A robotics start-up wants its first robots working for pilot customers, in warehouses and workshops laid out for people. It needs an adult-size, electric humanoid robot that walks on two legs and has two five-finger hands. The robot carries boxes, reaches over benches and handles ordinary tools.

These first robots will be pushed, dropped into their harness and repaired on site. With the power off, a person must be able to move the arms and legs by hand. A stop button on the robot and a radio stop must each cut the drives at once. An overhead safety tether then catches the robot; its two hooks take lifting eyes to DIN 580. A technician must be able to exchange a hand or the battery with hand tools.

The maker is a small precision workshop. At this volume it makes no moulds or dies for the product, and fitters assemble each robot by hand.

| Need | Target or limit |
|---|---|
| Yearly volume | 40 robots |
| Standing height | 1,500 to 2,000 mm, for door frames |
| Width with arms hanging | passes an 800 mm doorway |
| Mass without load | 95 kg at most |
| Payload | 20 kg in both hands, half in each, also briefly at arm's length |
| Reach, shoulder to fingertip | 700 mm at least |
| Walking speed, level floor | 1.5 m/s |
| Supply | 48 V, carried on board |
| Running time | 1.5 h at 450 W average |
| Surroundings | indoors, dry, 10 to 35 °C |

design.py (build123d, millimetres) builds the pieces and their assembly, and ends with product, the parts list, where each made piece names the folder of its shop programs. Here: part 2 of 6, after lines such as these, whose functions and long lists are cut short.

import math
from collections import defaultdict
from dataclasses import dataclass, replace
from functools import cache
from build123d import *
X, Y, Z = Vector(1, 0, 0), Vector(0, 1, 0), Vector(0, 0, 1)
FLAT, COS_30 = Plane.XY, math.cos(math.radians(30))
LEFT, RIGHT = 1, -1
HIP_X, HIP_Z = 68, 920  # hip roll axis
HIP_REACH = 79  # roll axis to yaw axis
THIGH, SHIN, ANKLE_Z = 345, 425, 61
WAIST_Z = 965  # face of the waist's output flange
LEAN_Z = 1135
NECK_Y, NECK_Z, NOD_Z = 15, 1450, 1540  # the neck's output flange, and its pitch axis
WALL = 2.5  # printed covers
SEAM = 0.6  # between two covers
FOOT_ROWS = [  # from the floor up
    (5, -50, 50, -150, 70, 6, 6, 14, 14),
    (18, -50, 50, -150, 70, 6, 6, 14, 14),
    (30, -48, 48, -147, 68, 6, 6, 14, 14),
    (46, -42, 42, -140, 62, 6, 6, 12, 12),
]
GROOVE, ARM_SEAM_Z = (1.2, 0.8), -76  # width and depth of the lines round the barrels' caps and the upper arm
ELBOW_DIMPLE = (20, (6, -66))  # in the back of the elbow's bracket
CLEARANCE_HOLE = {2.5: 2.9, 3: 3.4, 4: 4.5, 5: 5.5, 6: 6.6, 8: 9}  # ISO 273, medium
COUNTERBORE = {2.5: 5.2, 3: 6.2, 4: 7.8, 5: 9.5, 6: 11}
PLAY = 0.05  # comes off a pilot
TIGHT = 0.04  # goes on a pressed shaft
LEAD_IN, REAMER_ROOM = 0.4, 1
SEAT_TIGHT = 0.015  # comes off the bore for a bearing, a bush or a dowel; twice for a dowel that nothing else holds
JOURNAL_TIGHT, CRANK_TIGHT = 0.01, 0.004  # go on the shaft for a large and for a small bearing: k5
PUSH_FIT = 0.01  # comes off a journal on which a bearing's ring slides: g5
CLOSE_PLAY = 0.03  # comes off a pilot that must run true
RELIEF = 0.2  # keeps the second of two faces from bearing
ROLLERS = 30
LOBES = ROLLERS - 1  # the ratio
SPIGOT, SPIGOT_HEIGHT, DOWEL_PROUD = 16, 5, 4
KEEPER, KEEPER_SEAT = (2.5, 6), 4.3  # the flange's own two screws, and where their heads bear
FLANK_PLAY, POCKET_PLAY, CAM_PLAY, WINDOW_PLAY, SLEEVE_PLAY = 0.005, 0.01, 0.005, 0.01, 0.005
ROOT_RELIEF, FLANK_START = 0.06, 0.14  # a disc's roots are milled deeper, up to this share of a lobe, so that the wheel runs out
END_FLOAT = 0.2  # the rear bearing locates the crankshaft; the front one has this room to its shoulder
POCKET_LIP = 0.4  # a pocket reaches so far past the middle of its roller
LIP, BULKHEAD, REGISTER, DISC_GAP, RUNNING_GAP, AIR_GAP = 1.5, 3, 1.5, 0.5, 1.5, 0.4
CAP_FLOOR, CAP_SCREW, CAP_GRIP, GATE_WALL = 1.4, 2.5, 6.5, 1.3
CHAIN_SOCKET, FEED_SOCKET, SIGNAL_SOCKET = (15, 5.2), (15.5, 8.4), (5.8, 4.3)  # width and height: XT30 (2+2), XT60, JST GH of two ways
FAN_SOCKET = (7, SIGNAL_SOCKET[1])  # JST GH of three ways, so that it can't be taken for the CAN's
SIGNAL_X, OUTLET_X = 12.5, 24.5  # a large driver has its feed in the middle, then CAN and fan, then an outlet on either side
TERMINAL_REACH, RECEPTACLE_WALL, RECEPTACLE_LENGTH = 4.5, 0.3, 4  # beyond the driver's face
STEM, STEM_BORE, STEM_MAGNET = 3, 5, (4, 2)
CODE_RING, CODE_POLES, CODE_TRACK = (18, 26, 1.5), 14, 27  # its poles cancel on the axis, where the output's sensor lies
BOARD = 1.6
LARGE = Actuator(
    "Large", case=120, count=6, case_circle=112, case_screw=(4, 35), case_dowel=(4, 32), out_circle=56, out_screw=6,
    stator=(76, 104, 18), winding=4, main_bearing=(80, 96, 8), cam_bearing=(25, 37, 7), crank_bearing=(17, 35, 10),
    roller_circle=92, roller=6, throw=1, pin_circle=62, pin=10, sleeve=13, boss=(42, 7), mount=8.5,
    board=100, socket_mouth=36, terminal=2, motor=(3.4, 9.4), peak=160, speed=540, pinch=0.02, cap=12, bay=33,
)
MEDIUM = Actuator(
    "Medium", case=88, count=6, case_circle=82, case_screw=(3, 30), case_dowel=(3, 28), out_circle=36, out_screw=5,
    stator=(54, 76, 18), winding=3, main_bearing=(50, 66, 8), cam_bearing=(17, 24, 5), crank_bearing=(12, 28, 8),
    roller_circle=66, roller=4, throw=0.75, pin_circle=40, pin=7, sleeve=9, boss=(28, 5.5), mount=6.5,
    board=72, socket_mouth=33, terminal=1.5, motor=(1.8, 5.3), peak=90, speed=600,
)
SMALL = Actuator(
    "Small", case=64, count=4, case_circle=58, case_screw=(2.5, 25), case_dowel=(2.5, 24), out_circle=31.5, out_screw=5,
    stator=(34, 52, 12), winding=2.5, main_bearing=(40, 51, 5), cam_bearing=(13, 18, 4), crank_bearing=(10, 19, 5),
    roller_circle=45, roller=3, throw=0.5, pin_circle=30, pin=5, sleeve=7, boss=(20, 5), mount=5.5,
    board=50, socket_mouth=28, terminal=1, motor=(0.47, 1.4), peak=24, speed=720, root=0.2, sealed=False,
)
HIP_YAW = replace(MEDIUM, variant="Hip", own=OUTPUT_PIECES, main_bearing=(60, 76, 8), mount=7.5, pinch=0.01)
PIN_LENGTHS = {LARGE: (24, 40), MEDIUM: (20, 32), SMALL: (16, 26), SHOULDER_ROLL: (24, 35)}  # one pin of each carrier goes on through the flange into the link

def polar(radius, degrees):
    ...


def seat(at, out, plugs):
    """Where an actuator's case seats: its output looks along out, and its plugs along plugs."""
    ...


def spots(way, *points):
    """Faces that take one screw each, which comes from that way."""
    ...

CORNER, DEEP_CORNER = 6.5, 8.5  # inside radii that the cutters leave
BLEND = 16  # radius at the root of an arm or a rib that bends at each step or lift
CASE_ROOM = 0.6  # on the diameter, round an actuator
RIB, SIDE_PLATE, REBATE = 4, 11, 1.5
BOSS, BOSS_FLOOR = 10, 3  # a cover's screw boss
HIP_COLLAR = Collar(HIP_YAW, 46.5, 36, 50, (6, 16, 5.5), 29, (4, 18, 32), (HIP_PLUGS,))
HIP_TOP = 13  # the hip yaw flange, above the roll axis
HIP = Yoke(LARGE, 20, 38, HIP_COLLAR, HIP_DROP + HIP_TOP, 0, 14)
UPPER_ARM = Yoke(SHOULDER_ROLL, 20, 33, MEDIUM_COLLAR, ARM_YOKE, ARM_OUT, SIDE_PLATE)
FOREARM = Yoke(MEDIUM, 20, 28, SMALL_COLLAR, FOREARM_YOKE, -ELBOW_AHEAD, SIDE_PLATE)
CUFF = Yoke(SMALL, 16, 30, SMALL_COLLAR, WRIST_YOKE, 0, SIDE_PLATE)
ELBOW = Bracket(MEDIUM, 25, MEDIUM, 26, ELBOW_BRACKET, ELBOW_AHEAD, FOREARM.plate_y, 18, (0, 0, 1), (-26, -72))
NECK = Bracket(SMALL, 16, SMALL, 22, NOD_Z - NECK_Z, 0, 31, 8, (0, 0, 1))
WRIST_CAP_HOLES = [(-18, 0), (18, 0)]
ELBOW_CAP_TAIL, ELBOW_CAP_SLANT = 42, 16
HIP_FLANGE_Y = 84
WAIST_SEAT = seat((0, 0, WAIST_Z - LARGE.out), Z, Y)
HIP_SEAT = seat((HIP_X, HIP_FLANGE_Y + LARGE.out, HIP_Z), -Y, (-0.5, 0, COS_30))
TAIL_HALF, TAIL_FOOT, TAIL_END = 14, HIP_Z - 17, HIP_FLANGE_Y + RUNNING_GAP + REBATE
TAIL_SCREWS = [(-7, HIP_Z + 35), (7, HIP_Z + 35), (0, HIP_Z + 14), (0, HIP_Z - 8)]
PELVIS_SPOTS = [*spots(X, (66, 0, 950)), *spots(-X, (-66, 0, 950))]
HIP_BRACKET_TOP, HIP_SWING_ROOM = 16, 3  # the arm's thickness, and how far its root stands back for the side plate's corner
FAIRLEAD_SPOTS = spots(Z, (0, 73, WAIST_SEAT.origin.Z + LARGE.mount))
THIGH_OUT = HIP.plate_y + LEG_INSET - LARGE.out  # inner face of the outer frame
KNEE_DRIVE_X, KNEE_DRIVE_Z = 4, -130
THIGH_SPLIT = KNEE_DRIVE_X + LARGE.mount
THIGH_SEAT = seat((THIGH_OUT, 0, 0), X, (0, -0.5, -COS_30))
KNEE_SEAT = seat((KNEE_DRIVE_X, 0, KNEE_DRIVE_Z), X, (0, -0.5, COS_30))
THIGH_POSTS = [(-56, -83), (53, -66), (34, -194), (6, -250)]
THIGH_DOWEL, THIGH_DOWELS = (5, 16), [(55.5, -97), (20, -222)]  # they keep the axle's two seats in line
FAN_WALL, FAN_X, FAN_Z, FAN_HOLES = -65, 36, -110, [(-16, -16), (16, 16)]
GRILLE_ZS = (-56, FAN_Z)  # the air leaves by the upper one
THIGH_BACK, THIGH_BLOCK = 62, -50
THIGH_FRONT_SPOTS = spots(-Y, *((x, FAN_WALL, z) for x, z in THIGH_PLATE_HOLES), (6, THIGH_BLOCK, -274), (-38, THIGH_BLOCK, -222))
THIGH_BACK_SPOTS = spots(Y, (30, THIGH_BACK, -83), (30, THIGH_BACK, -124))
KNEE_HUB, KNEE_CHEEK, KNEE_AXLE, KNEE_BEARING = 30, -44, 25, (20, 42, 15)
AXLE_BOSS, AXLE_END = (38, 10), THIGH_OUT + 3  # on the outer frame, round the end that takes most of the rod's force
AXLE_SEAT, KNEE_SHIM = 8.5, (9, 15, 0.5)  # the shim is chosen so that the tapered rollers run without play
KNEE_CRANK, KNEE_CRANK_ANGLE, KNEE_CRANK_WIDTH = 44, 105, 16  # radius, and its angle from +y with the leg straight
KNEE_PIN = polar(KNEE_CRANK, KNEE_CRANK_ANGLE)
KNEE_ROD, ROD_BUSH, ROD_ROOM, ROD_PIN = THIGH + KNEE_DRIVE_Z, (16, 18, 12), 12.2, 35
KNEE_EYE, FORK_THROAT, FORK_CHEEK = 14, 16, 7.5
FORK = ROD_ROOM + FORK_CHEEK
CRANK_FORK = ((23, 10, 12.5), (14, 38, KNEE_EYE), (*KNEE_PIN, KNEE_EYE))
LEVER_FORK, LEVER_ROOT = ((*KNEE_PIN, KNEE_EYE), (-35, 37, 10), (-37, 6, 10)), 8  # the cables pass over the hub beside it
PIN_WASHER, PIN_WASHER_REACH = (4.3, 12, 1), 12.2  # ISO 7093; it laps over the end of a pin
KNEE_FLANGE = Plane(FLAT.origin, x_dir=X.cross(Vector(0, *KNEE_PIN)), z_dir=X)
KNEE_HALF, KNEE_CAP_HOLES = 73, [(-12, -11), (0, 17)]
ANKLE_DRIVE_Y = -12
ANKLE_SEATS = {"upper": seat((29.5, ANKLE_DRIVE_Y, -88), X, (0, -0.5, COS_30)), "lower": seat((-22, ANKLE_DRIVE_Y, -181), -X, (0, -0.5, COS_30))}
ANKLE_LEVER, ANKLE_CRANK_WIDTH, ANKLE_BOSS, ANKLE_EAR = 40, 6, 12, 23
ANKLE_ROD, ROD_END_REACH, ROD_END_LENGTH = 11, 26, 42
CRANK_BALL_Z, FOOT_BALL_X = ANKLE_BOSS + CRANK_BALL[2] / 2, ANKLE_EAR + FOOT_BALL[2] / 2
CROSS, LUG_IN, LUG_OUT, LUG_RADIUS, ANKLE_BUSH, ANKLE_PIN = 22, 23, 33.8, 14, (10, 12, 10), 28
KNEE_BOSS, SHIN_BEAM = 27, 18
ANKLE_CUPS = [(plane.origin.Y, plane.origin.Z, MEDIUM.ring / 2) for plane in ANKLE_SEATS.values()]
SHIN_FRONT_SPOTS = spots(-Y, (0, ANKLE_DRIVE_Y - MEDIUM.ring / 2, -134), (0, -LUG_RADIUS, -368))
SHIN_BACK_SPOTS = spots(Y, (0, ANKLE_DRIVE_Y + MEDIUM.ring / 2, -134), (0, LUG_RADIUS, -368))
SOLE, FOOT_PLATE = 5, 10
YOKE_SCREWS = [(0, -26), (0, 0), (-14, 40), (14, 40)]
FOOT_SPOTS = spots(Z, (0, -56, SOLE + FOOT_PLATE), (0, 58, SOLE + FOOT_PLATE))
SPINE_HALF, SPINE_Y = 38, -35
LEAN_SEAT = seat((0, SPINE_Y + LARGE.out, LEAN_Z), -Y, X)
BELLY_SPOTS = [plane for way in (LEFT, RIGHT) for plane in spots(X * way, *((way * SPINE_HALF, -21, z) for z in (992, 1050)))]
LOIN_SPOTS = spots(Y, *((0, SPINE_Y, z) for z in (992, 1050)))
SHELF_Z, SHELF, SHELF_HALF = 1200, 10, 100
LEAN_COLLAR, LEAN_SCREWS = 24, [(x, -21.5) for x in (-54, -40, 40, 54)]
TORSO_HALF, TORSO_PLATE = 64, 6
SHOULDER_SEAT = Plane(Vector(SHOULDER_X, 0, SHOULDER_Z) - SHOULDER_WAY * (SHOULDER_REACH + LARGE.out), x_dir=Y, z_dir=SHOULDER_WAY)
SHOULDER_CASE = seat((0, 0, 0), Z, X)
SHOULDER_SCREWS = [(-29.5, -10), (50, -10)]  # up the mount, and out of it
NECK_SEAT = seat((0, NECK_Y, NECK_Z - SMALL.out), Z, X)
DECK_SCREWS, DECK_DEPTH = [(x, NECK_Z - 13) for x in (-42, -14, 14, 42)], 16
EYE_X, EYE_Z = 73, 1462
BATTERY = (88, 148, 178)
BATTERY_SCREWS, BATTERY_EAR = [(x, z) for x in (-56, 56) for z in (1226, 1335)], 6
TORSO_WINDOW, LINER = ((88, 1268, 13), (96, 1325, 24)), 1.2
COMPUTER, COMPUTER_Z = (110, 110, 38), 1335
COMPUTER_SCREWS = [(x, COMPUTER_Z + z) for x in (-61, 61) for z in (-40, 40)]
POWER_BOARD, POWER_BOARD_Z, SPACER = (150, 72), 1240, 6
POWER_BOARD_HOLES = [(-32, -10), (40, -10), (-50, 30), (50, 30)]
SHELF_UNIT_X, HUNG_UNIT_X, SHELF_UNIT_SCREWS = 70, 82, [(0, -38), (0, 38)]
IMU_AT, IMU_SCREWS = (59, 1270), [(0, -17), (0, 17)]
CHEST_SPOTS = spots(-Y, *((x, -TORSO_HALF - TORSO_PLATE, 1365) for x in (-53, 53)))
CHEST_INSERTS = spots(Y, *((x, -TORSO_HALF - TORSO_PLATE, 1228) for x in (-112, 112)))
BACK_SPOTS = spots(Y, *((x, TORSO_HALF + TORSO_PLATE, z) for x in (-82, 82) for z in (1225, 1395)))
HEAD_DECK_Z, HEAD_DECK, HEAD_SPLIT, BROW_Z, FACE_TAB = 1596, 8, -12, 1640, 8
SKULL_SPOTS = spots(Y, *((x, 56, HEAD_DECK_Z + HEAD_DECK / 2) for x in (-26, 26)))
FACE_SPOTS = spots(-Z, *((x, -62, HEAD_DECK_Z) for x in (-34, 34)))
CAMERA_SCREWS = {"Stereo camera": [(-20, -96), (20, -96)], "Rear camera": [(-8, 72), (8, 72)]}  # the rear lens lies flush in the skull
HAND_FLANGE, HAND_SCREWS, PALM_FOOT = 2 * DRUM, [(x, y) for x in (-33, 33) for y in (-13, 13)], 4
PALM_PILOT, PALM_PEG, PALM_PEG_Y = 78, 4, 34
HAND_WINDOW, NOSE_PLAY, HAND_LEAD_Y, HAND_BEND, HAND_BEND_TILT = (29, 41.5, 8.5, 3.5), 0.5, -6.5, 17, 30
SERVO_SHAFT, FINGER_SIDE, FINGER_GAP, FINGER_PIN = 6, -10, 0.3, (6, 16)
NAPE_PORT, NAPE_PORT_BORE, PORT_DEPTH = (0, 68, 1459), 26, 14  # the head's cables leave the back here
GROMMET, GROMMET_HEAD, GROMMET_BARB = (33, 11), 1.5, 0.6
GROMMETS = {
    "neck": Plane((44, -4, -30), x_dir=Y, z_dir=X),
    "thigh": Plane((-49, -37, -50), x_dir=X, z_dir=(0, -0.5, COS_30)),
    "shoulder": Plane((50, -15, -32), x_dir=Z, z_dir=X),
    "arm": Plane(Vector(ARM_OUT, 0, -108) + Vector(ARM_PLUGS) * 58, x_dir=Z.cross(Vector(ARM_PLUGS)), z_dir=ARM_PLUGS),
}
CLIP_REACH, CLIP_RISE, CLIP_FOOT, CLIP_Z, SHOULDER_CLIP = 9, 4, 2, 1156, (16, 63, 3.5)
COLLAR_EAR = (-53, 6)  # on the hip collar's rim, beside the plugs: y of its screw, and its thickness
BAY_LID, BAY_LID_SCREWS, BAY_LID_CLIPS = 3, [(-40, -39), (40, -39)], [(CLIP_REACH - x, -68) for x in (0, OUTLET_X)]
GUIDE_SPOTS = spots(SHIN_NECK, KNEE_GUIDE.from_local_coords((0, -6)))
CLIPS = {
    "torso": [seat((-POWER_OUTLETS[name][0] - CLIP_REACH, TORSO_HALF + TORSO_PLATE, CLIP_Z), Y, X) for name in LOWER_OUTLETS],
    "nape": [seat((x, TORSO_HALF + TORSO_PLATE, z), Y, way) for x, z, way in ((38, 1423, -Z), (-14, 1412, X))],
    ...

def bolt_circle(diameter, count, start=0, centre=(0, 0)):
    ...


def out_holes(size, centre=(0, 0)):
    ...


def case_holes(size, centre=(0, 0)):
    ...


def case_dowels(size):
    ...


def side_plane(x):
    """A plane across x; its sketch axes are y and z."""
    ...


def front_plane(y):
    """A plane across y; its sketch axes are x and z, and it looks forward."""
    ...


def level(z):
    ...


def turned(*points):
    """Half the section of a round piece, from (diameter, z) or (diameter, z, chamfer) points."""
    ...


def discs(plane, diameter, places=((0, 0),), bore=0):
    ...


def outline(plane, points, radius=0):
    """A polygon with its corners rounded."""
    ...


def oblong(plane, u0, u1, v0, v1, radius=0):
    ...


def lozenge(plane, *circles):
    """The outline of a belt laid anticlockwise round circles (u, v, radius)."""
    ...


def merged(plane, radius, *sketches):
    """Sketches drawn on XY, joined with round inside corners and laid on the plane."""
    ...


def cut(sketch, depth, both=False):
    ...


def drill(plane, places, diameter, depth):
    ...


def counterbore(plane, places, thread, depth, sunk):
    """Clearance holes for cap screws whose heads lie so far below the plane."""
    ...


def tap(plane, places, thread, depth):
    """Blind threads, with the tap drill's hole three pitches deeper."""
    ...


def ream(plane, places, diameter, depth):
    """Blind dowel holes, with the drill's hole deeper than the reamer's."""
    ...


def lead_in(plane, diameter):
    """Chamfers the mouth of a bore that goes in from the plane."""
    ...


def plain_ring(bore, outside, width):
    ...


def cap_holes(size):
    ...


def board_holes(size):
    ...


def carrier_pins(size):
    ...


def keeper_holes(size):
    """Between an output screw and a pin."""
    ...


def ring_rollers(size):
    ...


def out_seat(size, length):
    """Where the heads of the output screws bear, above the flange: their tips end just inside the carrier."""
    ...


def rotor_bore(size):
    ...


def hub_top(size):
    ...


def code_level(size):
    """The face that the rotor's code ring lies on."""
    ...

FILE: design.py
def rotor_hub(size):
    """A cup that carries the magnet ring, pressed on the crankshaft up to its rear bearing."""
    rim, foot, top = rotor_bore(size) - PLAY, code_level(size), hub_top(size)
    boss, web, bore = size.crank_bearing[0] + 1, foot + 2.5, size.hub_seat - 1.5
    with BuildPart() as hub:
        revolve(turned(
            (bore, foot - 1.5), (CODE_RING[0] - PLAY, foot - 1.5, LEAD_IN), (CODE_RING[0] - PLAY, foot), (rim + 3, foot),
            (rim + 3, size.stack_foot), (rim, size.stack_foot), (rim, size.stack_top, LEAD_IN), (rim - 4, size.stack_top), (rim - 4, web),
            (boss + 2, web), (boss + 2, top - 2), (boss, top - 2), (boss, top), (size.hub_seat, top, LEAD_IN), (size.hub_seat, web), (bore, web),
        ))
    return hub.part


def disc_levels(size):
    """The undersides of the upper and the lower disc."""
    return size.gear_top - DISC_GAP - size.cam_bearing[2], size.gear_foot + DISC_GAP


def crankshaft(size, stock=0):
    """Two eccentrics half a turn apart, between two journals; the output encoder's stem passes through it.

    Until it is ground, it has stock on these diameters."""
    width, shoulder = size.crank_bearing[2], size.crank_bearing[0] + 1
    rear, front, hub = size.crank_bearing[0] + CRANK_TIGHT + stock, size.crank_bearing[0] - PUSH_FIT + stock, size.hub_seat + TIGHT + stock
    cam, _, cam_width = size.cam_bearing
    upper, lower = disc_levels(size)
    foot, top, edge = code_level(size) + 4, size.gear_top + width, LEAD_IN + stock / 2
    with BuildPart() as shaft:
        revolve(turned(
            (0, foot), (hub, foot, edge), (hub, hub_top(size)), (rear, hub_top(size)),
            (rear, size.gear_foot), (shoulder, size.gear_foot), (shoulder, size.gear_top - END_FLOAT), (front, size.gear_top - END_FLOAT),
            (front, top, edge), (0, top),
        ))
        extrude(discs(level(lower + cam_width), size.crank_collar + stock), amount=2 * DISC_GAP)
        extrude(discs(level(upper), cam + stock, [(0, size.throw)]), amount=cam_width)
        extrude(discs(level(lower), cam + stock, [(0, -size.throw)]), amount=cam_width)
        drill(level(top), [(0, 0)], STEM_BORE, foot - top)
    return shaft.part


def cycloid(size, lobes, stock=0):
    """A point of the disc's edge, so many lobes on: the path of a roller's centre as the disc sees it, less the roller."""
    radius, throw, turn = size.roller_circle / 2, size.throw, lobes * 360 / LOBES
    centre = Vector(polar(radius, turn)) - Vector(polar(throw, ROLLERS * turn))
    outward = (Vector(polar(radius, turn)) - Vector(polar(throw * ROLLERS, ROLLERS * turn))).normalized()
    in_root = max(0, 1 - ((lobes - round(lobes)) / FLANK_START) ** 2)
    return (centre - outward * (size.roller / 2 + FLANK_PLAY - stock + (ROOT_RELIEF + stock) * in_root)).rotate(Axis.Z, 90)


def cycloid_disc(size, stock=0):
    """The lower disc is the upper one, turned half round. Each flank is a chain of arcs.

    Until it is ground, it has stock on its flanks."""
    flank = [0.04, 0.09, FLANK_START, 0.18, 0.22, 0.27, 0.34]
    stations = [*flank, 0.5, *(1 - share for share in reversed(flank)), 1]
    edge = [cycloid(size, lobe + share, stock) for lobe in range(LOBES) for share in stations]
    with BuildPart() as disc:
        with BuildSketch():
            with BuildLine():
                for k in range(0, len(edge), 2):
                    ThreePointArc(edge[k - 2], edge[k - 1], edge[k])
            make_face()
            Circle(size.cam_bearing[1] / 2, mode=Mode.SUBTRACT)
            with Locations(*carrier_pins(size)):
                Circle(size.pin_window / 2, mode=Mode.SUBTRACT)
        extrude(amount=size.cam_bearing[2])
    return disc.part


def roller_ring(size):
    """The fixed gear: each roller turns in a pocket whose lips keep it from falling in. Two dowels take its torque to the link."""
    top, foot, register = size.gear_top, size.gear_foot, size.stator[1]
    bore, rim = size.roller_circle - 2 * POCKET_LIP, size.gear_top + REGISTER - RELIEF
    with BuildPart() as ring:
        revolve(turned(
            (bore, foot + RELIEF), (register, foot + RELIEF), (register, foot - REGISTER), (size.case, foot - REGISTER, LEAD_IN),
            (size.case, rim, LEAD_IN), (register, rim), (register, top), (bore, top),
        ))
        drill(level(top), ring_rollers(size), size.roller + POCKET_PLAY, foot - top)
        drill(Plane.XY, case_holes(size), CLEARANCE_HOLE[size.case_screw[0]], foot - REGISTER)
        drill(Plane.XY, case_dowels(size), size.case_dowel[0] - SEAT_TIGHT, foot - REGISTER)
    return ring.part


def roller_set(size):
    with BuildPart() as rollers:
        extrude(discs(level(size.gear_foot + 0.1), size.roller, ring_rollers(size)), amount=size.gear_top - size.gear_foot - 0.2)
    return rollers.part


def cam_rollers(size):
    bore, outside, width = size.cam_bearing
    return plain_ring(bore + CAM_PLAY, outside, width)


def pin_set(size):
    foot, (short, long) = level(size.gear_foot + DISC_GAP), PIN_LENGTHS[size]
    with BuildPart() as pins:
        extrude(discs(foot, size.pin, carrier_pins(size)[1:]), amount=short)
        extrude(discs(foot, size.pin, carrier_pins(size)[:1]), amount=long)
        chamfer(pins.edges().filter_by(GeomType.CIRCLE), LEAD_IN)
    return pins.part


def sleeve_set(size):
    foot = size.gear_foot + DISC_GAP
    with BuildPart() as sleeves:
        extrude(discs(level(foot), size.sleeve, carrier_pins(size), size.pin + SLEEVE_PLAY), amount=size.gear_top - DISC_GAP - foot)
    return sleeves.part


def bearing_seat(size):
    """Shuts the rollers in. It stops short of the link, so that the case screws clamp the main bearing's outer ring.

    The large one and the hip yaw's are matched: their rims are clamped between link and roller ring, which spares the screws the load of each step."""
    foot, register, seat = size.gear_top, size.stator[1] - PLAY, size.main_bearing[1] - SEAT_TIGHT
    rim = foot + REGISTER - (RELIEF if size.matched else 0)
    with BuildPart() as ring:
        revolve(turned(
            (size.window, foot), (register, foot, LEAD_IN), (register, rim), (size.case, rim, LEAD_IN),
            (size.case, -size.pinch, LEAD_IN), (seat, -size.pinch, LEAD_IN), (seat, foot + size.lip), (size.window, foot + size.lip),
        ))
        drill(Plane.XY, case_holes(size), CLEARANCE_HOLE[size.case_screw[0]], foot)
        drill(Plane.XY, case_dowels(size), size.case_dowel[0] - SEAT_TIGHT, foot)
    return ring.part


def carrier(size):
    """Its hardened pins take the discs' slow turn; it holds the front crank bearing and the threads of the output screws."""
    foot, top, seat = size.gear_top, size.carrier_top, size.main_bearing[0] + JOURNAL_TIGHT
    (_, pocket, width), boss, boss_top = size.crank_bearing, size.boss[0] - CLOSE_PLAY, size.boss[1]
    with BuildPart() as plate:
        revolve(turned(
            (pocket - SEAT_TIGHT, foot, LEAD_IN), (size.flange, foot), (size.flange, foot + size.lip), (seat, foot + size.lip), (seat, top, LEAD_IN),
            (boss, top), (boss, boss_top, 0.3), (pocket - 3.5, boss_top), (pocket - 3.5, foot + width), (pocket - SEAT_TIGHT, foot + width),
        ))
        fillet(plate.edges().filter_by_position(Axis.Z, foot + size.lip, foot + size.lip).filter_by(GeomType.CIRCLE).sort_by(SortBy.RADIUS)[0], size.root)
        drill(level(top), carrier_pins(size), size.pin - SEAT_TIGHT, foot - top)
        drill(level(top), out_holes(size), size.out_screw, foot - top)
        tap(level(top), keeper_holes(size), KEEPER[0], -6.5)
    return plate.part


def output_flange(size):
    """Sits on the carrier's boss, where two screws keep it, and centres the next link.

    It stops short of the carrier, so that the output screws clamp the main bearing's inner ring.
    Over an open bearing, its rim makes a gap seal with the link's window."""
    foot, top, skirt, bore = size.carrier_top + RELIEF, size.out, size.main_bearing[0] - 2 * RELIEF, STEM - SEAT_TIGHT
    seal, step, boss, floor = size.window - 2 * RELIEF, size.pilot + 0.5, size.boss[0], size.boss[1] + RELIEF
    rim = [(size.flange, top, LEAD_IN)] if size.sealed else [(size.flange, step), (seal, step), (seal, top, LEAD_IN)]
    with BuildPart() as flange:
        revolve(turned(
            (bore, floor), (boss, floor), (boss, foot, 0.3), (skirt, foot, RELIEF), (skirt, size.pilot), (size.flange, size.pilot), *rim,
            (SPIGOT - PLAY, top), (SPIGOT - PLAY, top + SPIGOT_HEIGHT, LEAD_IN), (bore, top + SPIGOT_HEIGHT),
        ))
        drill(level(top), out_holes(size), CLEARANCE_HOLE[size.out_screw], foot - top)
        drill(level(top), carrier_pins(size)[:1], size.pin + PLAY, foot - top)
        counterbore(level(top), keeper_holes(size), KEEPER[0], foot - top, top - KEEPER_SEAT)
    return flange.part


def rear_cap(size):
    """Shuts the motor in, and carries the driver on two posts. Its sockets look into a bay."""
    top, foot, floor = 0, -size.cap, CAP_FLOOR - size.cap
    with BuildPart() as cap:
        revolve(turned((0, foot), (size.case, foot, LEAD_IN), (size.case, top, LEAD_IN), (0, top)))
        with BuildSketch(level(floor)) as pocket:
            Circle(size.stator[1] / 2)
            with Locations(*board_holes(size)):
                Circle(3, mode=Mode.SUBTRACT)
            with Locations(*bolt_circle(size.board_circle + 10, 2)):  # the posts grow out of the rim
                Rectangle(10, 6, mode=Mode.SUBTRACT)
            fillet([v for v in pocket.vertices() if abs(v.X) > size.board_circle / 2 + 1], 3.2)
        extrude(amount=size.cap, mode=Mode.SUBTRACT)
        drill(level(top), [(0, 0)], size.stator[1], -BOARD)
        half, sill = size.bay + GATE_WALL + RELIEF, GATE_WALL + RELIEF if size is LARGE else -3.5
        cut(oblong(level(floor), -half, half, -size.case, -10), size.cap)
        cut(oblong(level(foot), -size.bay, size.bay, -size.case, -size.socket_mouth - sill, 3.5), CAP_FLOOR)
        drill(level(foot), board_holes(size), CAP_SCREW, size.cap)
        counterbore(level(foot), cap_holes(size), CAP_SCREW, size.cap, size.cap - CAP_GRIP)
        if size is LARGE:
            tap(level(foot), BAY_LID_SCREWS, 3, 6)
        for place in cap_holes(size):  # the heads' seats open outward
            cut(lozenge(level(foot), (*place, COUNTERBORE[CAP_SCREW] / 2), (1.2 * place[0], 1.2 * place[1], COUNTERBORE[CAP_SCREW] / 2)), size.cap - CAP_GRIP)
    return cap.part


def board_outline(plane, size, more=0):
    """Round; the large one has a flat for its row of sockets."""
    with BuildSketch(plane, mode=Mode.PRIVATE) as sketch:
        Circle(size.board / 2 + more)
        if size is LARGE:
            add(oblong(FLAT, -size.case, size.case, -size.case, -size.socket_mouth - more), mode=Mode.SUBTRACT)
    return sketch.sketch


def cable_gate(size):
    """Lines the cap's bay: it guides the plugs into their sockets, and shuts the winding off from them.

    The silicone that bonds it also seals the joints round the sockets."""
    floor, half = CAP_FLOOR - size.cap, size.bay + GATE_WALL
    with BuildPart() as gate:
        extrude(discs(level(floor), size.case), amount=GATE_WALL - BOARD - floor)
        extrude(oblong(level(floor), -half, half, -size.case, 0), amount=size.cap, mode=Mode.INTERSECT)
        cut(board_outline(level(floor), size, RELIEF), size.cap)
        end = -size.socket_mouth - RELIEF - GATE_WALL if size is LARGE else 0
        cut(oblong(level(floor), -size.bay, size.bay, -size.case, end), -BOARD - floor)
        if size is LARGE:  # its end wall has a window for each plug
            for x, (wide, high) in [(0, FEED_SOCKET), (SIGNAL_X, SIGNAL_SOCKET), (-SIGNAL_X, FAN_SOCKET), *((way * OUTLET_X, CHAIN_SOCKET) for way in (1, -1))]:
                cut(oblong(level(-BOARD), x - wide / 2, x + wide / 2, end, 0), -size.cap if x == 0 else -high)
    return gate.part


def driver_board(size):
    with BuildPart() as board:
        extrude(board_outline(FLAT, size), amount=BOARD)
        drill(FLAT, board_holes(size), 2.7, BOARD)
        for places, pin in size.terminals:
            drill(FLAT, places, pin + 2 * RECEPTACLE_WALL, BOARD)
    return board.part


# ---------------------------------------------------------------- milled frames
def case_mount(plane, size):
    """The window, the main bearing's pilot, the screw circle and the dowel holes for an actuator that seats on the plane."""
    drill(plane, [(0, 0)], size.window, size.mount)
    drill(plane, [(0, 0)], size.main_bearing[1] + 2 * PLAY, size.pilot)
    lead_in(plane, size.main_bearing[1] + 2 * PLAY)
    counterbore(plane.offset(size.mount), case_holes(size), size.case_screw[0], -size.mount, size.case_screw[0])
    drill(plane, case_dowels(size), size.case_dowel[0] + PLAY, size.mount)


def flange_mount(plane, size, length, thickness):
    """The pilot bore, the pin's hole and the screw circle for an output flange that lies under the plane."""
    drill(plane, [(0, 0)], SPIGOT + PLAY, thickness)
    lead_in(plane, SPIGOT + PLAY)
    drill(plane, carrier_pins(size)[:1], size.pin + PLAY, thickness)
    drill(plane, out_holes(size), CLEARANCE_HOLE[size.out_screw], thickness)
    if thickness > out_seat(size, length):
        drill(plane.offset(thickness), out_holes(size), COUNTERBORE[size.out_screw], out_seat(size, length) - thickness)


def cover_threads(planes, wall=None):
    """M3 threads for covers: through a wall, or blind."""
    for plane in planes:
        if wall:
            drill(plane, [(0, 0)], 3, -wall)
        else:
            tap(plane, [(0, 0)], 3, -6.5)


def bracket_outline(plane, link, more=0):
    stem = oblong(FLAT, -link.half - more, link.half + more, -link.length, more)
    return merged(plane, DEEP_CORNER - more, stem, discs(FLAT, link.holds.ring + 2 * more, [(link.ahead, -link.length)]))


def bracket(link):
    base, floor, inside = out_seat(link.hangs_on, link.screw), link.seat.origin.Y, link.half - RIB
    corner = DEEP_CORNER if link.hangs_on is LARGE else CORNER
    with BuildPart() as part:
        extrude(bracket_outline(front_plane(link.back), link), amount=link.holds.mount + link.rib)
        cut(oblong(front_plane(floor), -inside, inside, -link.length, -base, corner), link.rib)
        drill(link.seat, [(0, 0)], link.holds.case + CASE_ROOM, -link.rib)
        cut(oblong(front_plane(floor), -0.55 * link.half, 0.55 * link.half, -2 * link.length, -link.length), link.rib)  # lets the driver through
        extrude(discs(FLAT, 2 * link.half), amount=-base)
        extrude(oblong(FLAT, -link.half, link.half, 0, link.back), amount=-base)
        case_mount(link.seat, link.holds)
        flange_mount(Plane(FLAT.origin, x_dir=X, z_dir=-Z), link.hangs_on, link.screw, base)
        cover_threads(link.cover_spots, RIB)
        if link is ELBOW:
            drill(front_plane(link.back), ELBOW_DIMPLE[1:], ELBOW_DIMPLE[0], REBATE)
    return part.part


def collar_seat(plugs):
    return seat((0, 0, 0), -Z, plugs)


def collar(cup):
    size = cup.holds
    with BuildPart() as part:
        extrude(lozenge(level(-size.mount), (0, 0, size.ring / 2), (cup.half - 2, cup.pad_y - 2, 2), (2 - cup.half, cup.pad_y - 2, 2)), amount=size.mount + cup.depth)
        if cup is HIP_COLLAR:
            y, thickness = COLLAR_EAR
            extrude(lozenge(level(cup.depth), (0, y, 6), (0, 0, size.ring / 2)), amount=-thickness)
            cover_threads(CLIPS["collar"], thickness)
        drill(FLAT, [(0, 0)], size.case + CASE_ROOM, cup.depth)
        case_mount(collar_seat(cup.plugs[0]), size)
        for way in cup.plugs[1:]:
            drill(collar_seat(way), case_dowels(size), size.case_dowel[0] + PLAY, size.mount)
        drill(front_plane(cup.pad_y), cup.holes, cup.screw[0], cup.pad_y / 2)
    return part.part


def yoke_outline(plane, yoke, more=0):
    half, foot = yoke.collar.half + more, yoke.seat_z - yoke.collar.holds.mount - more
    bend = yoke.rim_z + (22 if yoke is FOREARM else 16) if yoke.aside else 0
    shapes = [oblong(FLAT, yoke.aside - half, yoke.aside + half, foot, bend)]
    shapes.append(lozenge(FLAT, (0, 0, yoke.hub + more), (yoke.aside, bend, half)) if yoke.aside else discs(FLAT, 2 * (yoke.hub + more)))
    return merged(plane, 20 - more, *shapes)


def yoke_flange(yoke):
    return Plane((0, yoke.plate_y, 0), x_dir=X, z_dir=Y)


ELBOW_CAP_FACE = Plane(yoke_flange(FOREARM).offset(FOREARM.plate).location * Rot(0, 0, ELBOW_CAP_SLANT))


def yoke_holes(yoke):
    return [(yoke.aside + x, yoke.seat_z + z) for x, z in yoke.collar.holes]


def side_plate(yoke):
    outside, (thread, _, under_head) = front_plane(yoke.plate_y + yoke.plate), yoke.collar.screw
    with BuildPart() as part:
        extrude(yoke_outline(outside, yoke), amount=yoke.plate)
        cut(oblong(front_plane(yoke.collar.pad_y), -100, 100, -yoke.length, yoke.rim_z), REBATE)
        flange_mount(yoke_flange(yoke), yoke.hangs_on, yoke.screw, yoke.plate)
        counterbore(outside, yoke_holes(yoke), thread, yoke.plate, yoke.plate - REBATE - under_head)
        if yoke is UPPER_ARM:
            cut(lozenge(outside, (0.4 * yoke.aside, -58, 18), (0.85 * yoke.aside, yoke.rim_z + 24, 18)), 3)
        if yoke is not HIP:
            cover_threads(yoke.cover_spots)
        if yoke is FOREARM:
            drill(ELBOW_CAP_FACE, [(0, ELBOW_CAP_TAIL)], 3, -yoke.plate)
        if yoke is CUFF:
            drill(outside, WRIST_CAP_HOLES, 3, yoke.plate)
    return part.part


def make_pelvis_cup():
    """Holds the waist actuator; its tail sits in a groove of the hip plate."""
    top = WAIST_SEAT.origin.Z + LARGE.mount
    with BuildPart() as part:
        extrude(merged(level(top), DEEP_CORNER, lozenge(FLAT, *((x, y, 61) for x, y in ((5, -2), (5, 2), (-5, 2), (-5, -2)))), oblong(FLAT, -TAIL_HALF, TAIL_HALF, 0, TAIL_END)), amount=TAIL_FOOT - top)
        drill(WAIST_SEAT, [(0, 0)], LARGE.case + CASE_ROOM, -80)
        case_mount(WAIST_SEAT, LARGE)
        tap(front_plane(TAIL_END), TAIL_SCREWS, 6, 14)
        cover_threads(PELVIS_SPOTS, 7)
        cover_threads([*CLIPS["tail"], *FAIRLEAD_SPOTS])
    return part.part


def make_hip_plate():
    """Carries both hip roll actuators behind the waist."""
    face = front_plane(HIP_SEAT.origin.Y)
    with BuildPart() as part:
        rings = discs(FLAT, LARGE.ring, [(-HIP_X, HIP_Z), (HIP_X, HIP_Z)])
        extrude(merged(face, CORNER, oblong(FLAT, -HIP_X, HIP_X, TAIL_FOOT, HIP_Z + 43), rings), amount=LARGE.mount)
        cut(oblong(front_plane(TAIL_END), -TAIL_HALF - PLAY, TAIL_HALF + PLAY, HIP_Z - 70, HIP_Z + 70), REBATE)
        for way in (LEFT, RIGHT):
            case_mount(seat((way * HIP_X, HIP_SEAT.origin.Y, HIP_Z), -Y, (-0.5 * way, 0, COS_30)), LARGE)
        drill(face, TAIL_SCREWS, CLEARANCE_HOLE[6], LARGE.mount)
    return part.part


def make_bay_lid():
    """Covers the plugs of a hip roll drive, and carries the clips that grip its two leads. It has their threads for either side"""
    (x, y), (_, end) = BAY_LID_SCREWS[1], BAY_LID_CLIPS[0]
    with BuildPart() as part:
        extrude(lozenge(FLAT, (x, y, 4.5), (-x, y, 4.5), (-OUTLET_X, end, 5), (OUTLET_X, end, 5)), amount=-BAY_LID)
        drill(FLAT, BAY_LID_SCREWS, CLEARANCE_HOLE[3], -BAY_LID)
        drill(FLAT, [(way * u, v) for u, v in BAY_LID_CLIPS for way in (LEFT, RIGHT)], 3, -BAY_LID)
    return part.part


HIP_ROLL_FLANGE = Plane((0, HIP_FLANGE_Y, 0), x_dir=X, z_dir=-Y)
HIP_YAW_FLANGE = Plane((HIP_REACH, 0, HIP_TOP), x_dir=X, z_dir=Z)


@cache
def make_left_hip_bracket():
    """Reaches from the roll flange behind the hip over the top of the yaw actuator. The wide blend under its inner half bears the body"""
    web, root, half = out_seat(LARGE, 25), HIP_FLANGE_Y - 16, MEDIUM.flange / 2
    with BuildPart() as part:
        extrude(lozenge(front_plane(HIP_FLANGE_Y), (0, 0, 38), (98, -10, 10), (102, 25, 6)), amount=HIP_FLANGE_Y + half)
        arm = lozenge(FLAT, (HIP_REACH, 0, half), (HIP_REACH, HIP_FLANGE_Y, half))
        plan = merged(FLAT, 7, arm, oblong(FLAT, -40, HIP_REACH + half, HIP_FLANGE_Y - web, HIP_FLANGE_Y + 40))
        extrude(plan, amount=40, both=True, mode=Mode.INTERSECT)
        cut(oblong(side_plane(0), -60, root, HIP_TOP + HIP_BRACKET_TOP, 60, CORNER), 120)
        cut(oblong(side_plane(0), -60, root, -60, HIP_TOP, BLEND), 120)
        cut(oblong(side_plane(HIP_REACH), -60, root + HIP_SWING_ROOM, -60, HIP_TOP, CORNER), 60)
        flange_mount(HIP_ROLL_FLANGE, LARGE, 25, web)
        flange_mount(HIP_YAW_FLANGE, HIP_YAW, 25, HIP_BRACKET_TOP)
        cover_threads(CLIPS["hip"])
    return part.part


def knee_end():
    """The lower end of both thigh frames: it leans forward, so that the calf can fold in behind it."""
    return lozenge(FLAT, (THIGH_BLOCK + 27, -300, 27), (0, -THIGH, 21))


def knee_cap_spots(x, way):
    return spots(way, *((x, y, z - THIGH) for y, z in KNEE_CAP_HOLES))


@cache
def make_left_thigh_frame():
    """The outer half of the thigh: it holds the hip pitch actuator, and its walls stand round the knee's crank."""
    outside, split = THIGH_OUT + LARGE.mount, side_plane(THIGH_SPLIT)
    with BuildPart() as part:
        plate = lozenge(FLAT, (0, 0, LARGE.ring / 2), (FAN_WALL + 3, -17, 3), (FAN_WALL + 3, -150, 3), (THIGH_BLOCK + 27, -300, 27), (THIGH_BACK - 62, KNEE_DRIVE_Z, 62))
        extrude(merged(side_plane(THIGH_OUT), 20, plate, knee_end()), amount=LARGE.mount)
        front = [lozenge(FLAT, (FAN_WALL + 3, -17, 3), (FAN_WALL + 3, -131, 3)), discs(FLAT, 16, THIGH_POSTS[:1])]
        run = [(THIGH_BACK - 3, -66), (THIGH_BACK - 3, -130), *THIGH_POSTS[2:]]
        back = [*(lozenge(FLAT, (*a, 3), (*b, 3)) for a, b in zip(run, run[1:])), discs(FLAT, 16, THIGH_POSTS[2:]), discs(FLAT, 18, THIGH_POSTS[1:2])]
        back.append(discs(FLAT, 13, THIGH_DOWELS))
        for wall in (front, back):
            extrude(merged(split, CORNER, *wall), amount=THIGH_OUT - THIGH_SPLIT)
        for window in (((0, -92, 20), (0, -142, 32)), ((-18, -206, 20), (-26, -280, 11))):
            cut(lozenge(side_plane(THIGH_OUT), *window), LARGE.mount)
        case_mount(THIGH_SEAT, LARGE)
        tap(split, THIGH_POSTS, 6, 13)
        ream(split, THIGH_DOWELS, THIGH_DOWEL[0] - SEAT_TIGHT, THIGH_DOWEL[1] / 2)
        boss = Plane((THIGH_OUT - AXLE_BOSS[1], 0, -THIGH), x_dir=Y, z_dir=X)
        extrude(discs(boss, AXLE_BOSS[0]), amount=AXLE_BOSS[1])
        drill(boss, [(0, 0)], KNEE_AXLE - SEAT_TIGHT, AXLE_END - boss.origin.X)
        lead_in(boss, KNEE_AXLE - SEAT_TIGHT)
        drill(side_plane(THIGH_OUT), [(0, -THIGH)], CLEARANCE_HOLE[8], LARGE.mount)
        drill(front_plane(FAN_WALL), [(FAN_X, z) for z in GRILLE_ZS], 34, -20)
        drill(front_plane(FAN_WALL), [(FAN_X + u, FAN_Z + v) for u, v in FAN_HOLES], 3, -12)
        cover_threads([*THIGH_FRONT_SPOTS[:2], *THIGH_BACK_SPOTS], 6)
        cover_threads(knee_cap_spots(outside, X))
    return part.part

@cache
def make_left_knee_frame():
    """The inner half of the thigh: it holds the knee actuator, and steps inward to the knee's inner cheek."""
    block_top, block_foot, cheek = -205, -285, -KNEE_HUB - 1
    with BuildPart() as part:
        front, back = THIGH_POSTS[:2]
        plate = lozenge(FLAT, (*front, 8), (-2, KNEE_DRIVE_Z, 62), (THIGH_BLOCK + 10, block_top, 10), (34, -194, 8), (1, KNEE_DRIVE_Z, 62), (*back, 9))
        block = lozenge(FLAT, (THIGH_BLOCK + 10, block_top, 10), (THIGH_BLOCK + 27, -300, 27), (34, -194, 8))
        extrude(merged(side_plane(KNEE_CHEEK), 20, plate, block, knee_end()), amount=THIGH_SPLIT - KNEE_CHEEK)
        cut(oblong(side_plane(KNEE_DRIVE_X), -80, 80, block_top, 0), -60)
        cut(oblong(side_plane(cheek), -80, 80, -400, block_foot), 60)
        extrude(discs(side_plane(cheek), KNEE_AXLE, [(0, -THIGH)]), amount=1)
        cut(outline(side_plane(KNEE_DRIVE_X), [(-45, block_top - 5), (32, block_top - 5), (8, block_foot + 5), (-45, block_foot + 5)], CORNER), -60)
        drill(side_plane(KNEE_DRIVE_X), [(0, 0)], LARGE.case + 8, LARGE.mount)
        case_mount(KNEE_SEAT, LARGE)
        drill(side_plane(KNEE_DRIVE_X), THIGH_POSTS, CLEARANCE_HOLE[6], LARGE.mount)
        drill(side_plane(KNEE_DRIVE_X), THIGH_DOWELS, THIGH_DOWEL[0] + 2 * PUSH_FIT, LARGE.mount)
        drill(side_plane(-KNEE_HUB), [(0, -THIGH)], KNEE_BEARING[0], -AXLE_SEAT - KNEE_SHIM[2])
        drill(side_plane(KNEE_CHEEK), [(0, -THIGH)], CLEARANCE_HOLE[8], 10)
        cover_threads([*THIGH_FRONT_SPOTS[2:], *knee_cap_spots(KNEE_CHEEK, -X), *CLIPS["thigh"]])
    return part.part


def pin_washer(way):
    """Where the washer that keeps a pin is screwed to its fork."""
    return KNEE_PIN[0] + way * PIN_WASHER_REACH, KNEE_PIN[1]


def fork(plane, circles, way):
    """The bridge and the outer cheek of a fork that stands on the plane; the bridge lies that way along y."""
    throat = KNEE_PIN[0] + way * FORK_THROAT
    extrude(lozenge(plane, *circles), amount=FORK)
    cut(oblong(plane, throat, throat - 60 * way, -20, 80), ROD_ROOM)
    tap(plane.offset(FORK), [pin_washer(way)], 4, -FORK_CHEEK)


@cache
def make_left_knee_crank():
    face, bore = side_plane(KNEE_CRANK_WIDTH), ROD_BUSH[0] - 2 * SEAT_TIGHT
    with BuildPart() as part:
        extrude(lozenge(face, (0, 0, 38), *CRANK_FORK[1:]), amount=-KNEE_CRANK_WIDTH)
        fork(face, CRANK_FORK, 1)
        flange_mount(KNEE_FLANGE, LARGE, 25, KNEE_CRANK_WIDTH + FORK)
        drill(side_plane(0), [KNEE_PIN], bore, KNEE_CRANK_WIDTH + FORK)
        lead_in(Plane((KNEE_CRANK_WIDTH + FORK, *KNEE_PIN), z_dir=-X), bore)
    return part.part


def make_knee_rod():
    """Bowed forward, round the knee's axle."""
    bow, width = (-4, 38 - KNEE_ROD, 11.5), ROD_BUSH[2] - 2
    with BuildPart() as part:
        extrude(merged(side_plane(0), 30, lozenge(FLAT, (0, 0, KNEE_EYE), bow), lozenge(FLAT, bow, (0, -KNEE_ROD, KNEE_EYE))), amount=width / 2, both=True)
        drill(side_plane(-width), [(0, 0), (0, -KNEE_ROD)], ROD_BUSH[1] - SEAT_TIGHT, 2 * width)
    return part.part


def make_knee_axle(stock=0):
    """Tight in the outer frame; both cones slide on its ground journal, so that they follow the shim."""
    foot, top, journal, end = -KNEE_HUB - AXLE_SEAT, AXLE_END, KNEE_BEARING[0] - PUSH_FIT + stock, KNEE_AXLE + stock
    with BuildPart() as part:
        revolve(turned((0, foot), (journal, foot, 0.8 + stock / 2), (journal, KNEE_HUB), (end, KNEE_HUB), (end, top, LEAD_IN + stock / 2), (0, top)))
        tap(level(foot), [(0, 0)], 8, 16)
        tap(level(top), [(0, 0)], 8, -16)
    return part.part


@cache
def make_left_shin_frame():
    """Knee hub and lever, two cups for the ankle actuators, an I-beam and the ankle's fork."""
    upper, lower = ANKLE_SEATS["upper"], ANKLE_SEATS["lower"]
    hub, fork_top, bore = (0, 0, KNEE_BOSS), 70 - SHIN, ROD_BUSH[0] - 2 * SEAT_TIGHT
    with BuildPart() as part:
        shapes = [lozenge(FLAT, hub, ANKLE_CUPS[0]), lozenge(FLAT, *ANKLE_CUPS)]
        shapes += [lozenge(FLAT, (ANKLE_DRIVE_Y, -205, 30), (0, fork_top + 5, LUG_RADIUS)), lozenge(FLAT, (0, fork_top + 5, LUG_RADIUS), (0, -SHIN, LUG_RADIUS))]
        extrude(merged(side_plane(lower.origin.X), 12, *shapes), amount=upper.origin.X - lower.origin.X)
        extrude(oblong(side_plane(0), -LUG_RADIUS, LUG_RADIUS, -SHIN, fork_top), amount=LUG_OUT, both=True)
        extrude(discs(side_plane(0), 2 * LUG_RADIUS, [(0, -SHIN)]), amount=LUG_OUT, both=True)
        for way in (1, -1):
            cut(oblong(side_plane(way * SHIN_BEAM), -80, 80, fork_top, -240), 20 * way)
            cut(lozenge(side_plane(2 * way), (-8, -254, 19), (-1, -338, 10)), 30 * way)
            cut(outline(side_plane(26.5 * way), [(8, fork_top), (30, fork_top), (30, -SHIN - 20), (11, -SHIN - 20)]), 10 * way)  # the rods lean in here
        extrude(discs(side_plane(0), 2 * KNEE_BOSS), amount=KNEE_HUB, both=True)
        lever = merged(side_plane(LEVER_ROOT), 12, lozenge(FLAT, hub, *LEVER_FORK), shapes[0])
        extrude(lever, amount=upper.origin.X - LEVER_ROOT)
        extrude(lozenge(side_plane(KNEE_HUB), hub, *LEVER_FORK), amount=upper.origin.X - KNEE_HUB)
        fork(side_plane(KNEE_HUB), LEVER_FORK, -1)
        drill(side_plane(KNEE_HUB), [(0, 0)], 2 * KNEE_BOSS - 1, FORK)  # the bearing goes in past the fork
        for plane in (upper, lower):
            extrude(discs(plane, MEDIUM.ring - 0.4), amount=MEDIUM.mount)
            drill(plane, [(0, 0)], MEDIUM.case + CASE_ROOM, -70)
            case_mount(plane, MEDIUM)
        cut(oblong(front_plane(30), -LUG_IN, LUG_IN, -SHIN - 40, 44 - SHIN, CORNER), 60)
        drill(side_plane(-KNEE_HUB), [(0, 0)], KNEE_BEARING[1] - 5, 2 * KNEE_HUB)
        for way in (1, -1):
            drill(side_plane(way * KNEE_HUB), [(0, 0)], KNEE_BEARING[1] - SEAT_TIGHT, -way * KNEE_BEARING[2])
            lead_in(Plane(X * way * KNEE_HUB, x_dir=Y, z_dir=X * -way), KNEE_BEARING[1] - SEAT_TIGHT)
        ream(side_plane(KNEE_HUB + FORK), [KNEE_PIN], bore, -ROD_PIN)
        lead_in(Plane((KNEE_HUB + FORK, *KNEE_PIN), z_dir=-X), bore)
        drill(side_plane(-LUG_OUT), [(0, -SHIN)], ANKLE_BUSH[1] - SEAT_TIGHT, 2 * LUG_OUT)
        cover_threads([*SHIN_FRONT_SPOTS, *SHIN_BACK_SPOTS, *GUIDE_SPOTS, *CLIPS["shin"]])
    return part.part


def make_ankle_crank():
    with BuildPart() as part:
        extrude(lozenge(FLAT, (0, 0, 24), (0, ANKLE_LEVER, 9)), amount=ANKLE_CRANK_WIDTH)
        extrude(discs(FLAT, 16, [(0, ANKLE_LEVER)]), amount=ANKLE_BOSS)
        flange_mount(FLAT, MEDIUM, 20, ANKLE_CRANK_WIDTH)
        drill(FLAT, [(0, ANKLE_LEVER)], 8, ANKLE_BOSS)
    return part.part


def ankle_rod_span(which):
    """From ball to ball, with crank and foot level."""
    at = ANKLE_SEATS[which].origin
    return round(math.hypot(abs(at.X) + MEDIUM.out + CRANK_BALL_Z - FOOT_BALL_X, at.Y, SHIN + at.Z))


def ankle_rod(which):
    """Tapped for a rod end at both ends; half a turn of one sets its length by 0.6."""
    length = ankle_rod_span(which) - 2 * ROD_END_REACH
    with BuildPart() as part:
        extrude(discs(FLAT, ANKLE_ROD), amount=length)
        for z, way in ((0, 1), (length, -1)):
            tap(level(z), [(0, 0)], 8, way * (ROD_END_LENGTH - ROD_END_REACH + 3))
    return part.part


def make_ankle_cross():
    corners = [(CROSS, -10), (CROSS, 10), (10, CROSS), (-10, CROSS), (-CROSS, 10), (-CROSS, -10), (-10, -CROSS), (10, -CROSS)]
    with BuildPart() as part:
        extrude(outline(FLAT, corners), amount=10, both=True)
        for way in (X, Y):
            drill(Plane(way * CROSS, z_dir=way), [(0, 0)], ANKLE_BUSH[0] - 2 * SEAT_TIGHT, -2 * CROSS)
    return part.part


def make_ankle_yoke():
    """Two lugs for the roll pins; the ears of the rear one take the rod ends."""
    foot, top = SOLE + FOOT_PLATE, ANKLE_Z + LUG_RADIUS
    ears = [(-ANKLE_EAR, foot), (ANKLE_EAR, foot), (ANKLE_EAR, ANKLE_Z + 8), (10, top), (-10, top), (-ANKLE_EAR, ANKLE_Z + 8)]
    with BuildPart() as part:
        extrude(oblong(front_plane(-LUG_OUT), -LUG_RADIUS, LUG_RADIUS, foot, ANKLE_Z), amount=-2 * LUG_OUT)
        extrude(discs(front_plane(-LUG_OUT), 2 * LUG_RADIUS, [(0, ANKLE_Z)]), amount=-2 * LUG_OUT)
        extrude(outline(front_plane(ANKLE_LEVER), ears), amount=8, both=True)
        cut(oblong(side_plane(0), -LUG_IN, LUG_IN, foot + 20, top + 20, CORNER), ANKLE_EAR, both=True)
        drill(front_plane(-LUG_OUT), [(0, ANKLE_Z)], ANKLE_BUSH[1] - SEAT_TIGHT, -100)
        drill(side_plane(-ANKLE_EAR), [(ANKLE_LEVER, ANKLE_Z)], 8, 2 * ANKLE_EAR)
        tap(level(foot), YOKE_SCREWS, 6, 13)
    return part.part


def foot_outline(plane, less):
    _, x0, x1, y0, y1, *_ = FOOT_ROWS[0]
    return lozenge(plane, (x0 + 12, y0 + 12, 12 - less), (x1 - 12, y0 + 12, 12 - less), (x1 - 25, y1 - 25, 25 - less), (x0 + 25, y1 - 25, 25 - less))


def make_foot_plate():
    with BuildPart() as part:
        extrude(foot_outline(level(SOLE), WALL + 0.7), amount=FOOT_PLATE)
        for way in (1, -1):
            cut(oblong(level(SOLE + 5), 12 * way, 40 * way, -138, -48, CORNER), FOOT_PLATE)
        counterbore(level(SOLE), YOKE_SCREWS, 6, FOOT_PLATE, 6.2)
        cover_threads(FOOT_SPOTS, FOOT_PLATE)
    return part.part


def make_sole():
    with BuildPart() as part:
        extrude(foot_outline(FLAT, 0), amount=SOLE)
        drill(FLAT, YOKE_SCREWS, COUNTERBORE[6] + 1, SOLE)  # the foot comes off with its sole on
    return part.part


WAIST_FLANGE = Plane((0, 0, WAIST_Z), x_dir=X, z_dir=Z)
LEAN_FLANGE = Plane((0, SPINE_Y, LEAN_Z), x_dir=X, z_dir=-Y)


def make_spine_bracket():
    """Stands on the waist's flange, and carries the torso by the flange of the lean actuator. Its ribs run out in a blend"""
    base, face, rib_top = out_seat(LARGE, 25), front_plane(SPINE_Y), LEAN_Z - 68
    with BuildPart() as part:
        extrude(discs(WAIST_FLANGE, 2 * SPINE_HALF), amount=base)
        extrude(oblong(WAIST_FLANGE, -SPINE_HALF, SPINE_HALF, SPINE_Y, 0), amount=base)
        extrude(oblong(face, -SPINE_HALF, SPINE_HALF, WAIST_Z, LEAN_Z), amount=SIDE_PLATE)
        extrude(discs(LEAN_FLANGE, 2 * SPINE_HALF), amount=SIDE_PLATE)
        extrude(oblong(face, -SPINE_HALF, SPINE_HALF, WAIST_Z, rib_top + BLEND), amount=-28)
        cut(oblong(side_plane(0), SPINE_Y, SPINE_HALF, rib_top, LEAN_Z, BLEND), SPINE_HALF, both=True)
        cut(oblong(face, RIB - SPINE_HALF, SPINE_HALF - RIB, WAIST_Z + base, LEAN_Z, DEEP_CORNER), -28)
        flange_mount(WAIST_FLANGE, LARGE, 25, base)
        flange_mount(LEAN_FLANGE, LARGE, 20, SIDE_PLATE)
        cover_threads(BELLY_SPOTS, RIB)
        cover_threads(LOIN_SPOTS, SIDE_PLATE)
    return part.part


def make_lean_collar():
    """Hangs under the shelf, and holds the lean actuator."""
    face, half = front_plane(SPINE_Y + RUNNING_GAP), LARGE.ring / 2
    with BuildPart() as part:
        extrude(oblong(face, -half, half, LEAN_Z, SHELF_Z), amount=-LEAN_COLLAR)
        extrude(discs(face, LARGE.ring, [(0, LEAN_Z)]), amount=-LEAN_COLLAR)
        drill(LEAN_SEAT, [(0, 0)], LARGE.case + CASE_ROOM, -LEAN_COLLAR)
        case_mount(LEAN_SEAT, LARGE)
        tap(level(SHELF_Z), LEAN_SCREWS, 6, -13)
    return part.part


SHELF_SCREWS = [(x, SHELF_Z + SHELF / 2) for x in (-90, -52, 52, 90)]


def make_battery_shelf():
    with BuildPart() as part:
        extrude(oblong(level(SHELF_Z), -SHELF_HALF, SHELF_HALF, -TORSO_HALF, TORSO_HALF, 3), amount=SHELF)
        cut(oblong(level(SHELF_Z), -34, 34, 0, 38, CORNER), SHELF)
        counterbore(level(SHELF_Z + SHELF), LEAN_SCREWS, 6, -SHELF, 6.2)
        drill(level(SHELF_Z), [(way * x, y) for way in (1, -1) for x in (SHELF_UNIT_X, HUNG_UNIT_X) for _, y in SHELF_UNIT_SCREWS], 4, SHELF)
        for way in (1, -1):
            tap(front_plane(way * TORSO_HALF), SHELF_SCREWS, 5, 11 * way)
    return part.part


def make_shoulder_mount():
    """Stands between the torso plates, and holds a shoulder pitch actuator."""
    with BuildPart() as part:
        extrude(lozenge(level(-20), (0, 0, LARGE.ring / 2), (TORSO_HALF - 4, -33, 4), (TORSO_HALF - 4, 59, 4), (4 - TORSO_HALF, 59, 4), (4 - TORSO_HALF, -33, 4)), amount=20 + LARGE.mount)
        drill(FLAT, [(0, 0)], LARGE.case + CASE_ROOM, -20)
        case_mount(SHOULDER_CASE, LARGE)
        for way in (1, -1):
            drill(side_plane(way * TORSO_HALF), SHOULDER_SCREWS[:1], 5, -17 * way)
            tap(side_plane(way * TORSO_HALF), SHOULDER_SCREWS[1:], 5, -11 * way)
            cover_threads(spots(Y, (way * SHOULDER_CLIP[0], *SHOULDER_CLIP[1:])))
    return part.part


def shoulder_screws():
    at = [SHOULDER_SEAT.from_local_coords((0, up, out)) for up, out in SHOULDER_SCREWS]
    return [(way * p.X, p.Z) for way in (LEFT, RIGHT) for p in at]


def torso_plate(face, edge):
    """What both torso plates share: an outline from one side's corners, and the screws of shelf and shoulders."""
    extrude(outline(face, [*edge, *((-x, z) for x, z in reversed(edge))], CORNER), amount=TORSO_PLATE)
    drill(face, SHELF_SCREWS + shoulder_screws(), CLEARANCE_HOLE[5], TORSO_PLATE)
    for way in (1, -1):
        cut(lozenge(face, *((x * way, z, radius) for x, z, radius in TORSO_WINDOW)), TORSO_PLATE)


def make_front_plate():
    face = front_plane(-TORSO_HALF)
    with BuildPart() as part:
        torso_plate(face, [(SHELF_HALF, SHELF_Z - 8), (120, 1222), (150, 1302), (150, 1312), (108, 1388), (60, 1404)])
        cut(oblong(face, -BATTERY[0] / 2 - 3, BATTERY[0] / 2 + 3, SHELF_Z + SHELF - 3, SHELF_Z + SHELF + BATTERY[2] + 3, CORNER), TORSO_PLATE)
        drill(face, [(IMU_AT[0] + u, IMU_AT[1] + v) for u, v in IMU_SCREWS], 3, TORSO_PLATE)
        drill(face, BATTERY_SCREWS, 5, TORSO_PLATE)
        cover_threads(CHEST_SPOTS, TORSO_PLATE)
        for plane in CHEST_INSERTS:
            drill(plane, [(0, 0)], CLEARANCE_HOLE[3], TORSO_PLATE)
    return part.part


def make_back_plate():
    face = front_plane(TORSO_HALF + TORSO_PLATE)
    with BuildPart() as part:
        torso_plate(face, [(79, CLIP_Z - 8), (79, CLIP_Z + 6), (64, CLIP_Z + 18), (64, SHELF_Z - 4), (SHELF_HALF, SHELF_Z - 4), (104, 1245), (152, 1308), (100, 1400), (50, NECK_Z - 4)])
        cut(oblong(face, -42, 42, COMPUTER_Z - 42, COMPUTER_Z + 42, CORNER), TORSO_PLATE)
        drill(face, DECK_SCREWS, CLEARANCE_HOLE[5], TORSO_PLATE)
        drill(face, COMPUTER_SCREWS, 4, TORSO_PLATE)
        drill(face, [(-x, POWER_BOARD_Z + z) for x, z in POWER_BOARD_HOLES], 3, TORSO_PLATE)
        cut(oblong(face, -52, 52, CLIP_Z + 9, SHELF_Z - 8, CORNER), TORSO_PLATE)
        cover_threads([*BACK_SPOTS, *CLIPS["torso"], *CLIPS["nape"]], TORSO_PLATE)
    return part.part


def make_window_liner():
    """Keeps the cables off the cut edge of a torso plate's window."""
    low, high = TORSO_WINDOW

    def edge(more):
        return lozenge(FLAT, (0, 0, low[2] + more), (0, math.dist(low[:2], high[:2]), high[2] + more))

    with BuildPart() as part:
        extrude(edge(LINER), amount=LINER)
        extrude(edge(-RELIEF), amount=-TORSO_PLATE)
        cut(edge(-RELIEF - LINER), TORSO_PLATE, both=True)
    return part.part


def make_neck_deck():
    """Bolted to the back plate; it holds the neck yaw actuator, and the lifting eyes on two posts."""
    top, posts = NECK_Z - RUNNING_GAP, [(-EYE_X, 0), (EYE_X, 0)]
    with BuildPart() as part:
        edge = [(-EYE_X - 12, -22), (EYE_X + 12, -22), (EYE_X + 12, 14), (52, TORSO_HALF), (-52, TORSO_HALF), (-EYE_X - 12, 14)]
        extrude(outline(level(top), edge, 4), amount=-SMALL.mount - DECK_DEPTH)
        extrude(discs(level(top), 20, posts), amount=EYE_Z - top)
        drill(NECK_SEAT, [(0, 0)], SMALL.case + CASE_ROOM, -DECK_DEPTH)
        case_mount(NECK_SEAT, SMALL)
        tap(level(EYE_Z), posts, 8, -15)
        tap(front_plane(TORSO_HALF), DECK_SCREWS, 5, 11)
    return part.part


NOD_FLANGE = Plane((NECK.out_y, NECK_Y, NOD_Z), x_dir=Y, z_dir=X)


def make_head_frame():
    """An upright on the neck's pitch flange, and a deck for the cameras and the shells."""
    outside, deck = NECK.out_y + SIDE_PLATE, level(HEAD_DECK_Z)
    with BuildPart() as part:
        tongue = oblong(FLAT, -13, 13, 0, CAMERA_SCREWS["Rear camera"][0][1] + 5, 4)
        extrude(merged(deck, CORNER, oblong(FLAT, -outside, outside, -104, SKULL_SPOTS[0].origin.Y, 8), tongue), amount=HEAD_DECK)
        extrude(oblong(NOD_FLANGE, -22, 22, 0, HEAD_DECK_Z - NOD_Z), amount=SIDE_PLATE)
        extrude(discs(NOD_FLANGE, 44), amount=SIDE_PLATE)
        cut(oblong(deck, -30, 20, -50, 30, CORNER), HEAD_DECK)
        flange_mount(NOD_FLANGE, SMALL, 16, SIDE_PLATE)
        drill(deck, [p for pair in CAMERA_SCREWS.values() for p in pair], CLEARANCE_HOLE[3], HEAD_DECK)
        cover_threads(SKULL_SPOTS)
        cover_threads([*FACE_SPOTS, *CLIPS["head"]], HEAD_DECK)
    return part.part


def hand_windows(less=0):
    """One for the lead of a left hand, and one for a right hand's."""
    inner, outer, half, corner = HAND_WINDOW
    return [oblong(FLAT, way * (inner + less), way * (outer - less), less - half, half - less, corner - less) for way in (LEFT, RIGHT)]


def make_hand_flange():
    """The maker's own interface: its rim centres the palm, and a hole takes the palm's peg."""
    rim, pilot = SIDE_PLATE + LIP, PALM_PILOT + FINGER_GAP
    with BuildPart() as part:
        revolve(turned((0, 0), (HAND_FLANGE, 0, 1), (HAND_FLANGE, rim, LEAD_IN), (pilot, rim, LEAD_IN), (pilot, SIDE_PLATE), (0, SIDE_PLATE)))
        flange_mount(FLAT, SMALL, 16, SIDE_PLATE)
        drill(FLAT, HAND_SCREWS, 3, SIDE_PLATE)
        for window in hand_windows():
            cut(window, rim)
        drill(FLAT, [(0, -PALM_PEG_Y)], PALM_PEG + FINGER_GAP, SIDE_PLATE)
    return part.part


# ---------------------------------------------------------------- printed covers
def bosses(outer, planes):
    """A sunk screw boss from the skin down to each of the frame's faces."""
    for plane in planes:
        add(extrude(discs(plane, BOSS), amount=90, mode=Mode.PRIVATE) & outer)
        drill(plane, [(0, 0)], CLEARANCE_HOLE[3], BOSS_FLOOR)
        drill(plane.offset(BOSS_FLOOR), [(0, 0)], COUNTERBORE[3], 90)


def keep(at, way, gap=SEAM):
    """Keeps what lies beyond a seam."""
    cut(oblong(Plane(at, z_dir=way).offset(gap / 2), -2000, 2000, -2000, 2000), -600)


def groove(form, sketch, amount):
    """Sinks a line into a skin, where the sketch's prism meets it."""
    add(extrude(sketch, amount=amount, mode=Mode.PRIVATE) - form(GROOVE[1]), mode=Mode.SUBTRACT)


def grommet_slot(plane, more=0):
    radius = GROMMET[1] / 2
    return lozenge(plane, (radius - GROMMET[0] / 2, 0, radius + more), (GROMMET[0] / 2 - radius, 0, radius + more))


def grommet_seat(form, name):
    """A flat-topped hood on the skin, with the grommet's slot."""
    face = GROMMETS[name]
    add(extrude(grommet_slot(face, 3), amount=-PORT_DEPTH - WALL, mode=Mode.PRIVATE) - form(WALL / 2))
    extrude(grommet_slot(face, 3), amount=-WALL)
    cut(grommet_slot(face), -WALL)
    cut(grommet_slot(face, 2.3), WALL)
    cut(grommet_slot(face.offset(-WALL), 1), -PORT_DEPTH)


@cache
def hollow(form):
    """The wall between a form and its room."""
    with BuildPart() as shell:
        add(form(0))
        add(form(WALL), mode=Mode.SUBTRACT)
    return shell.part
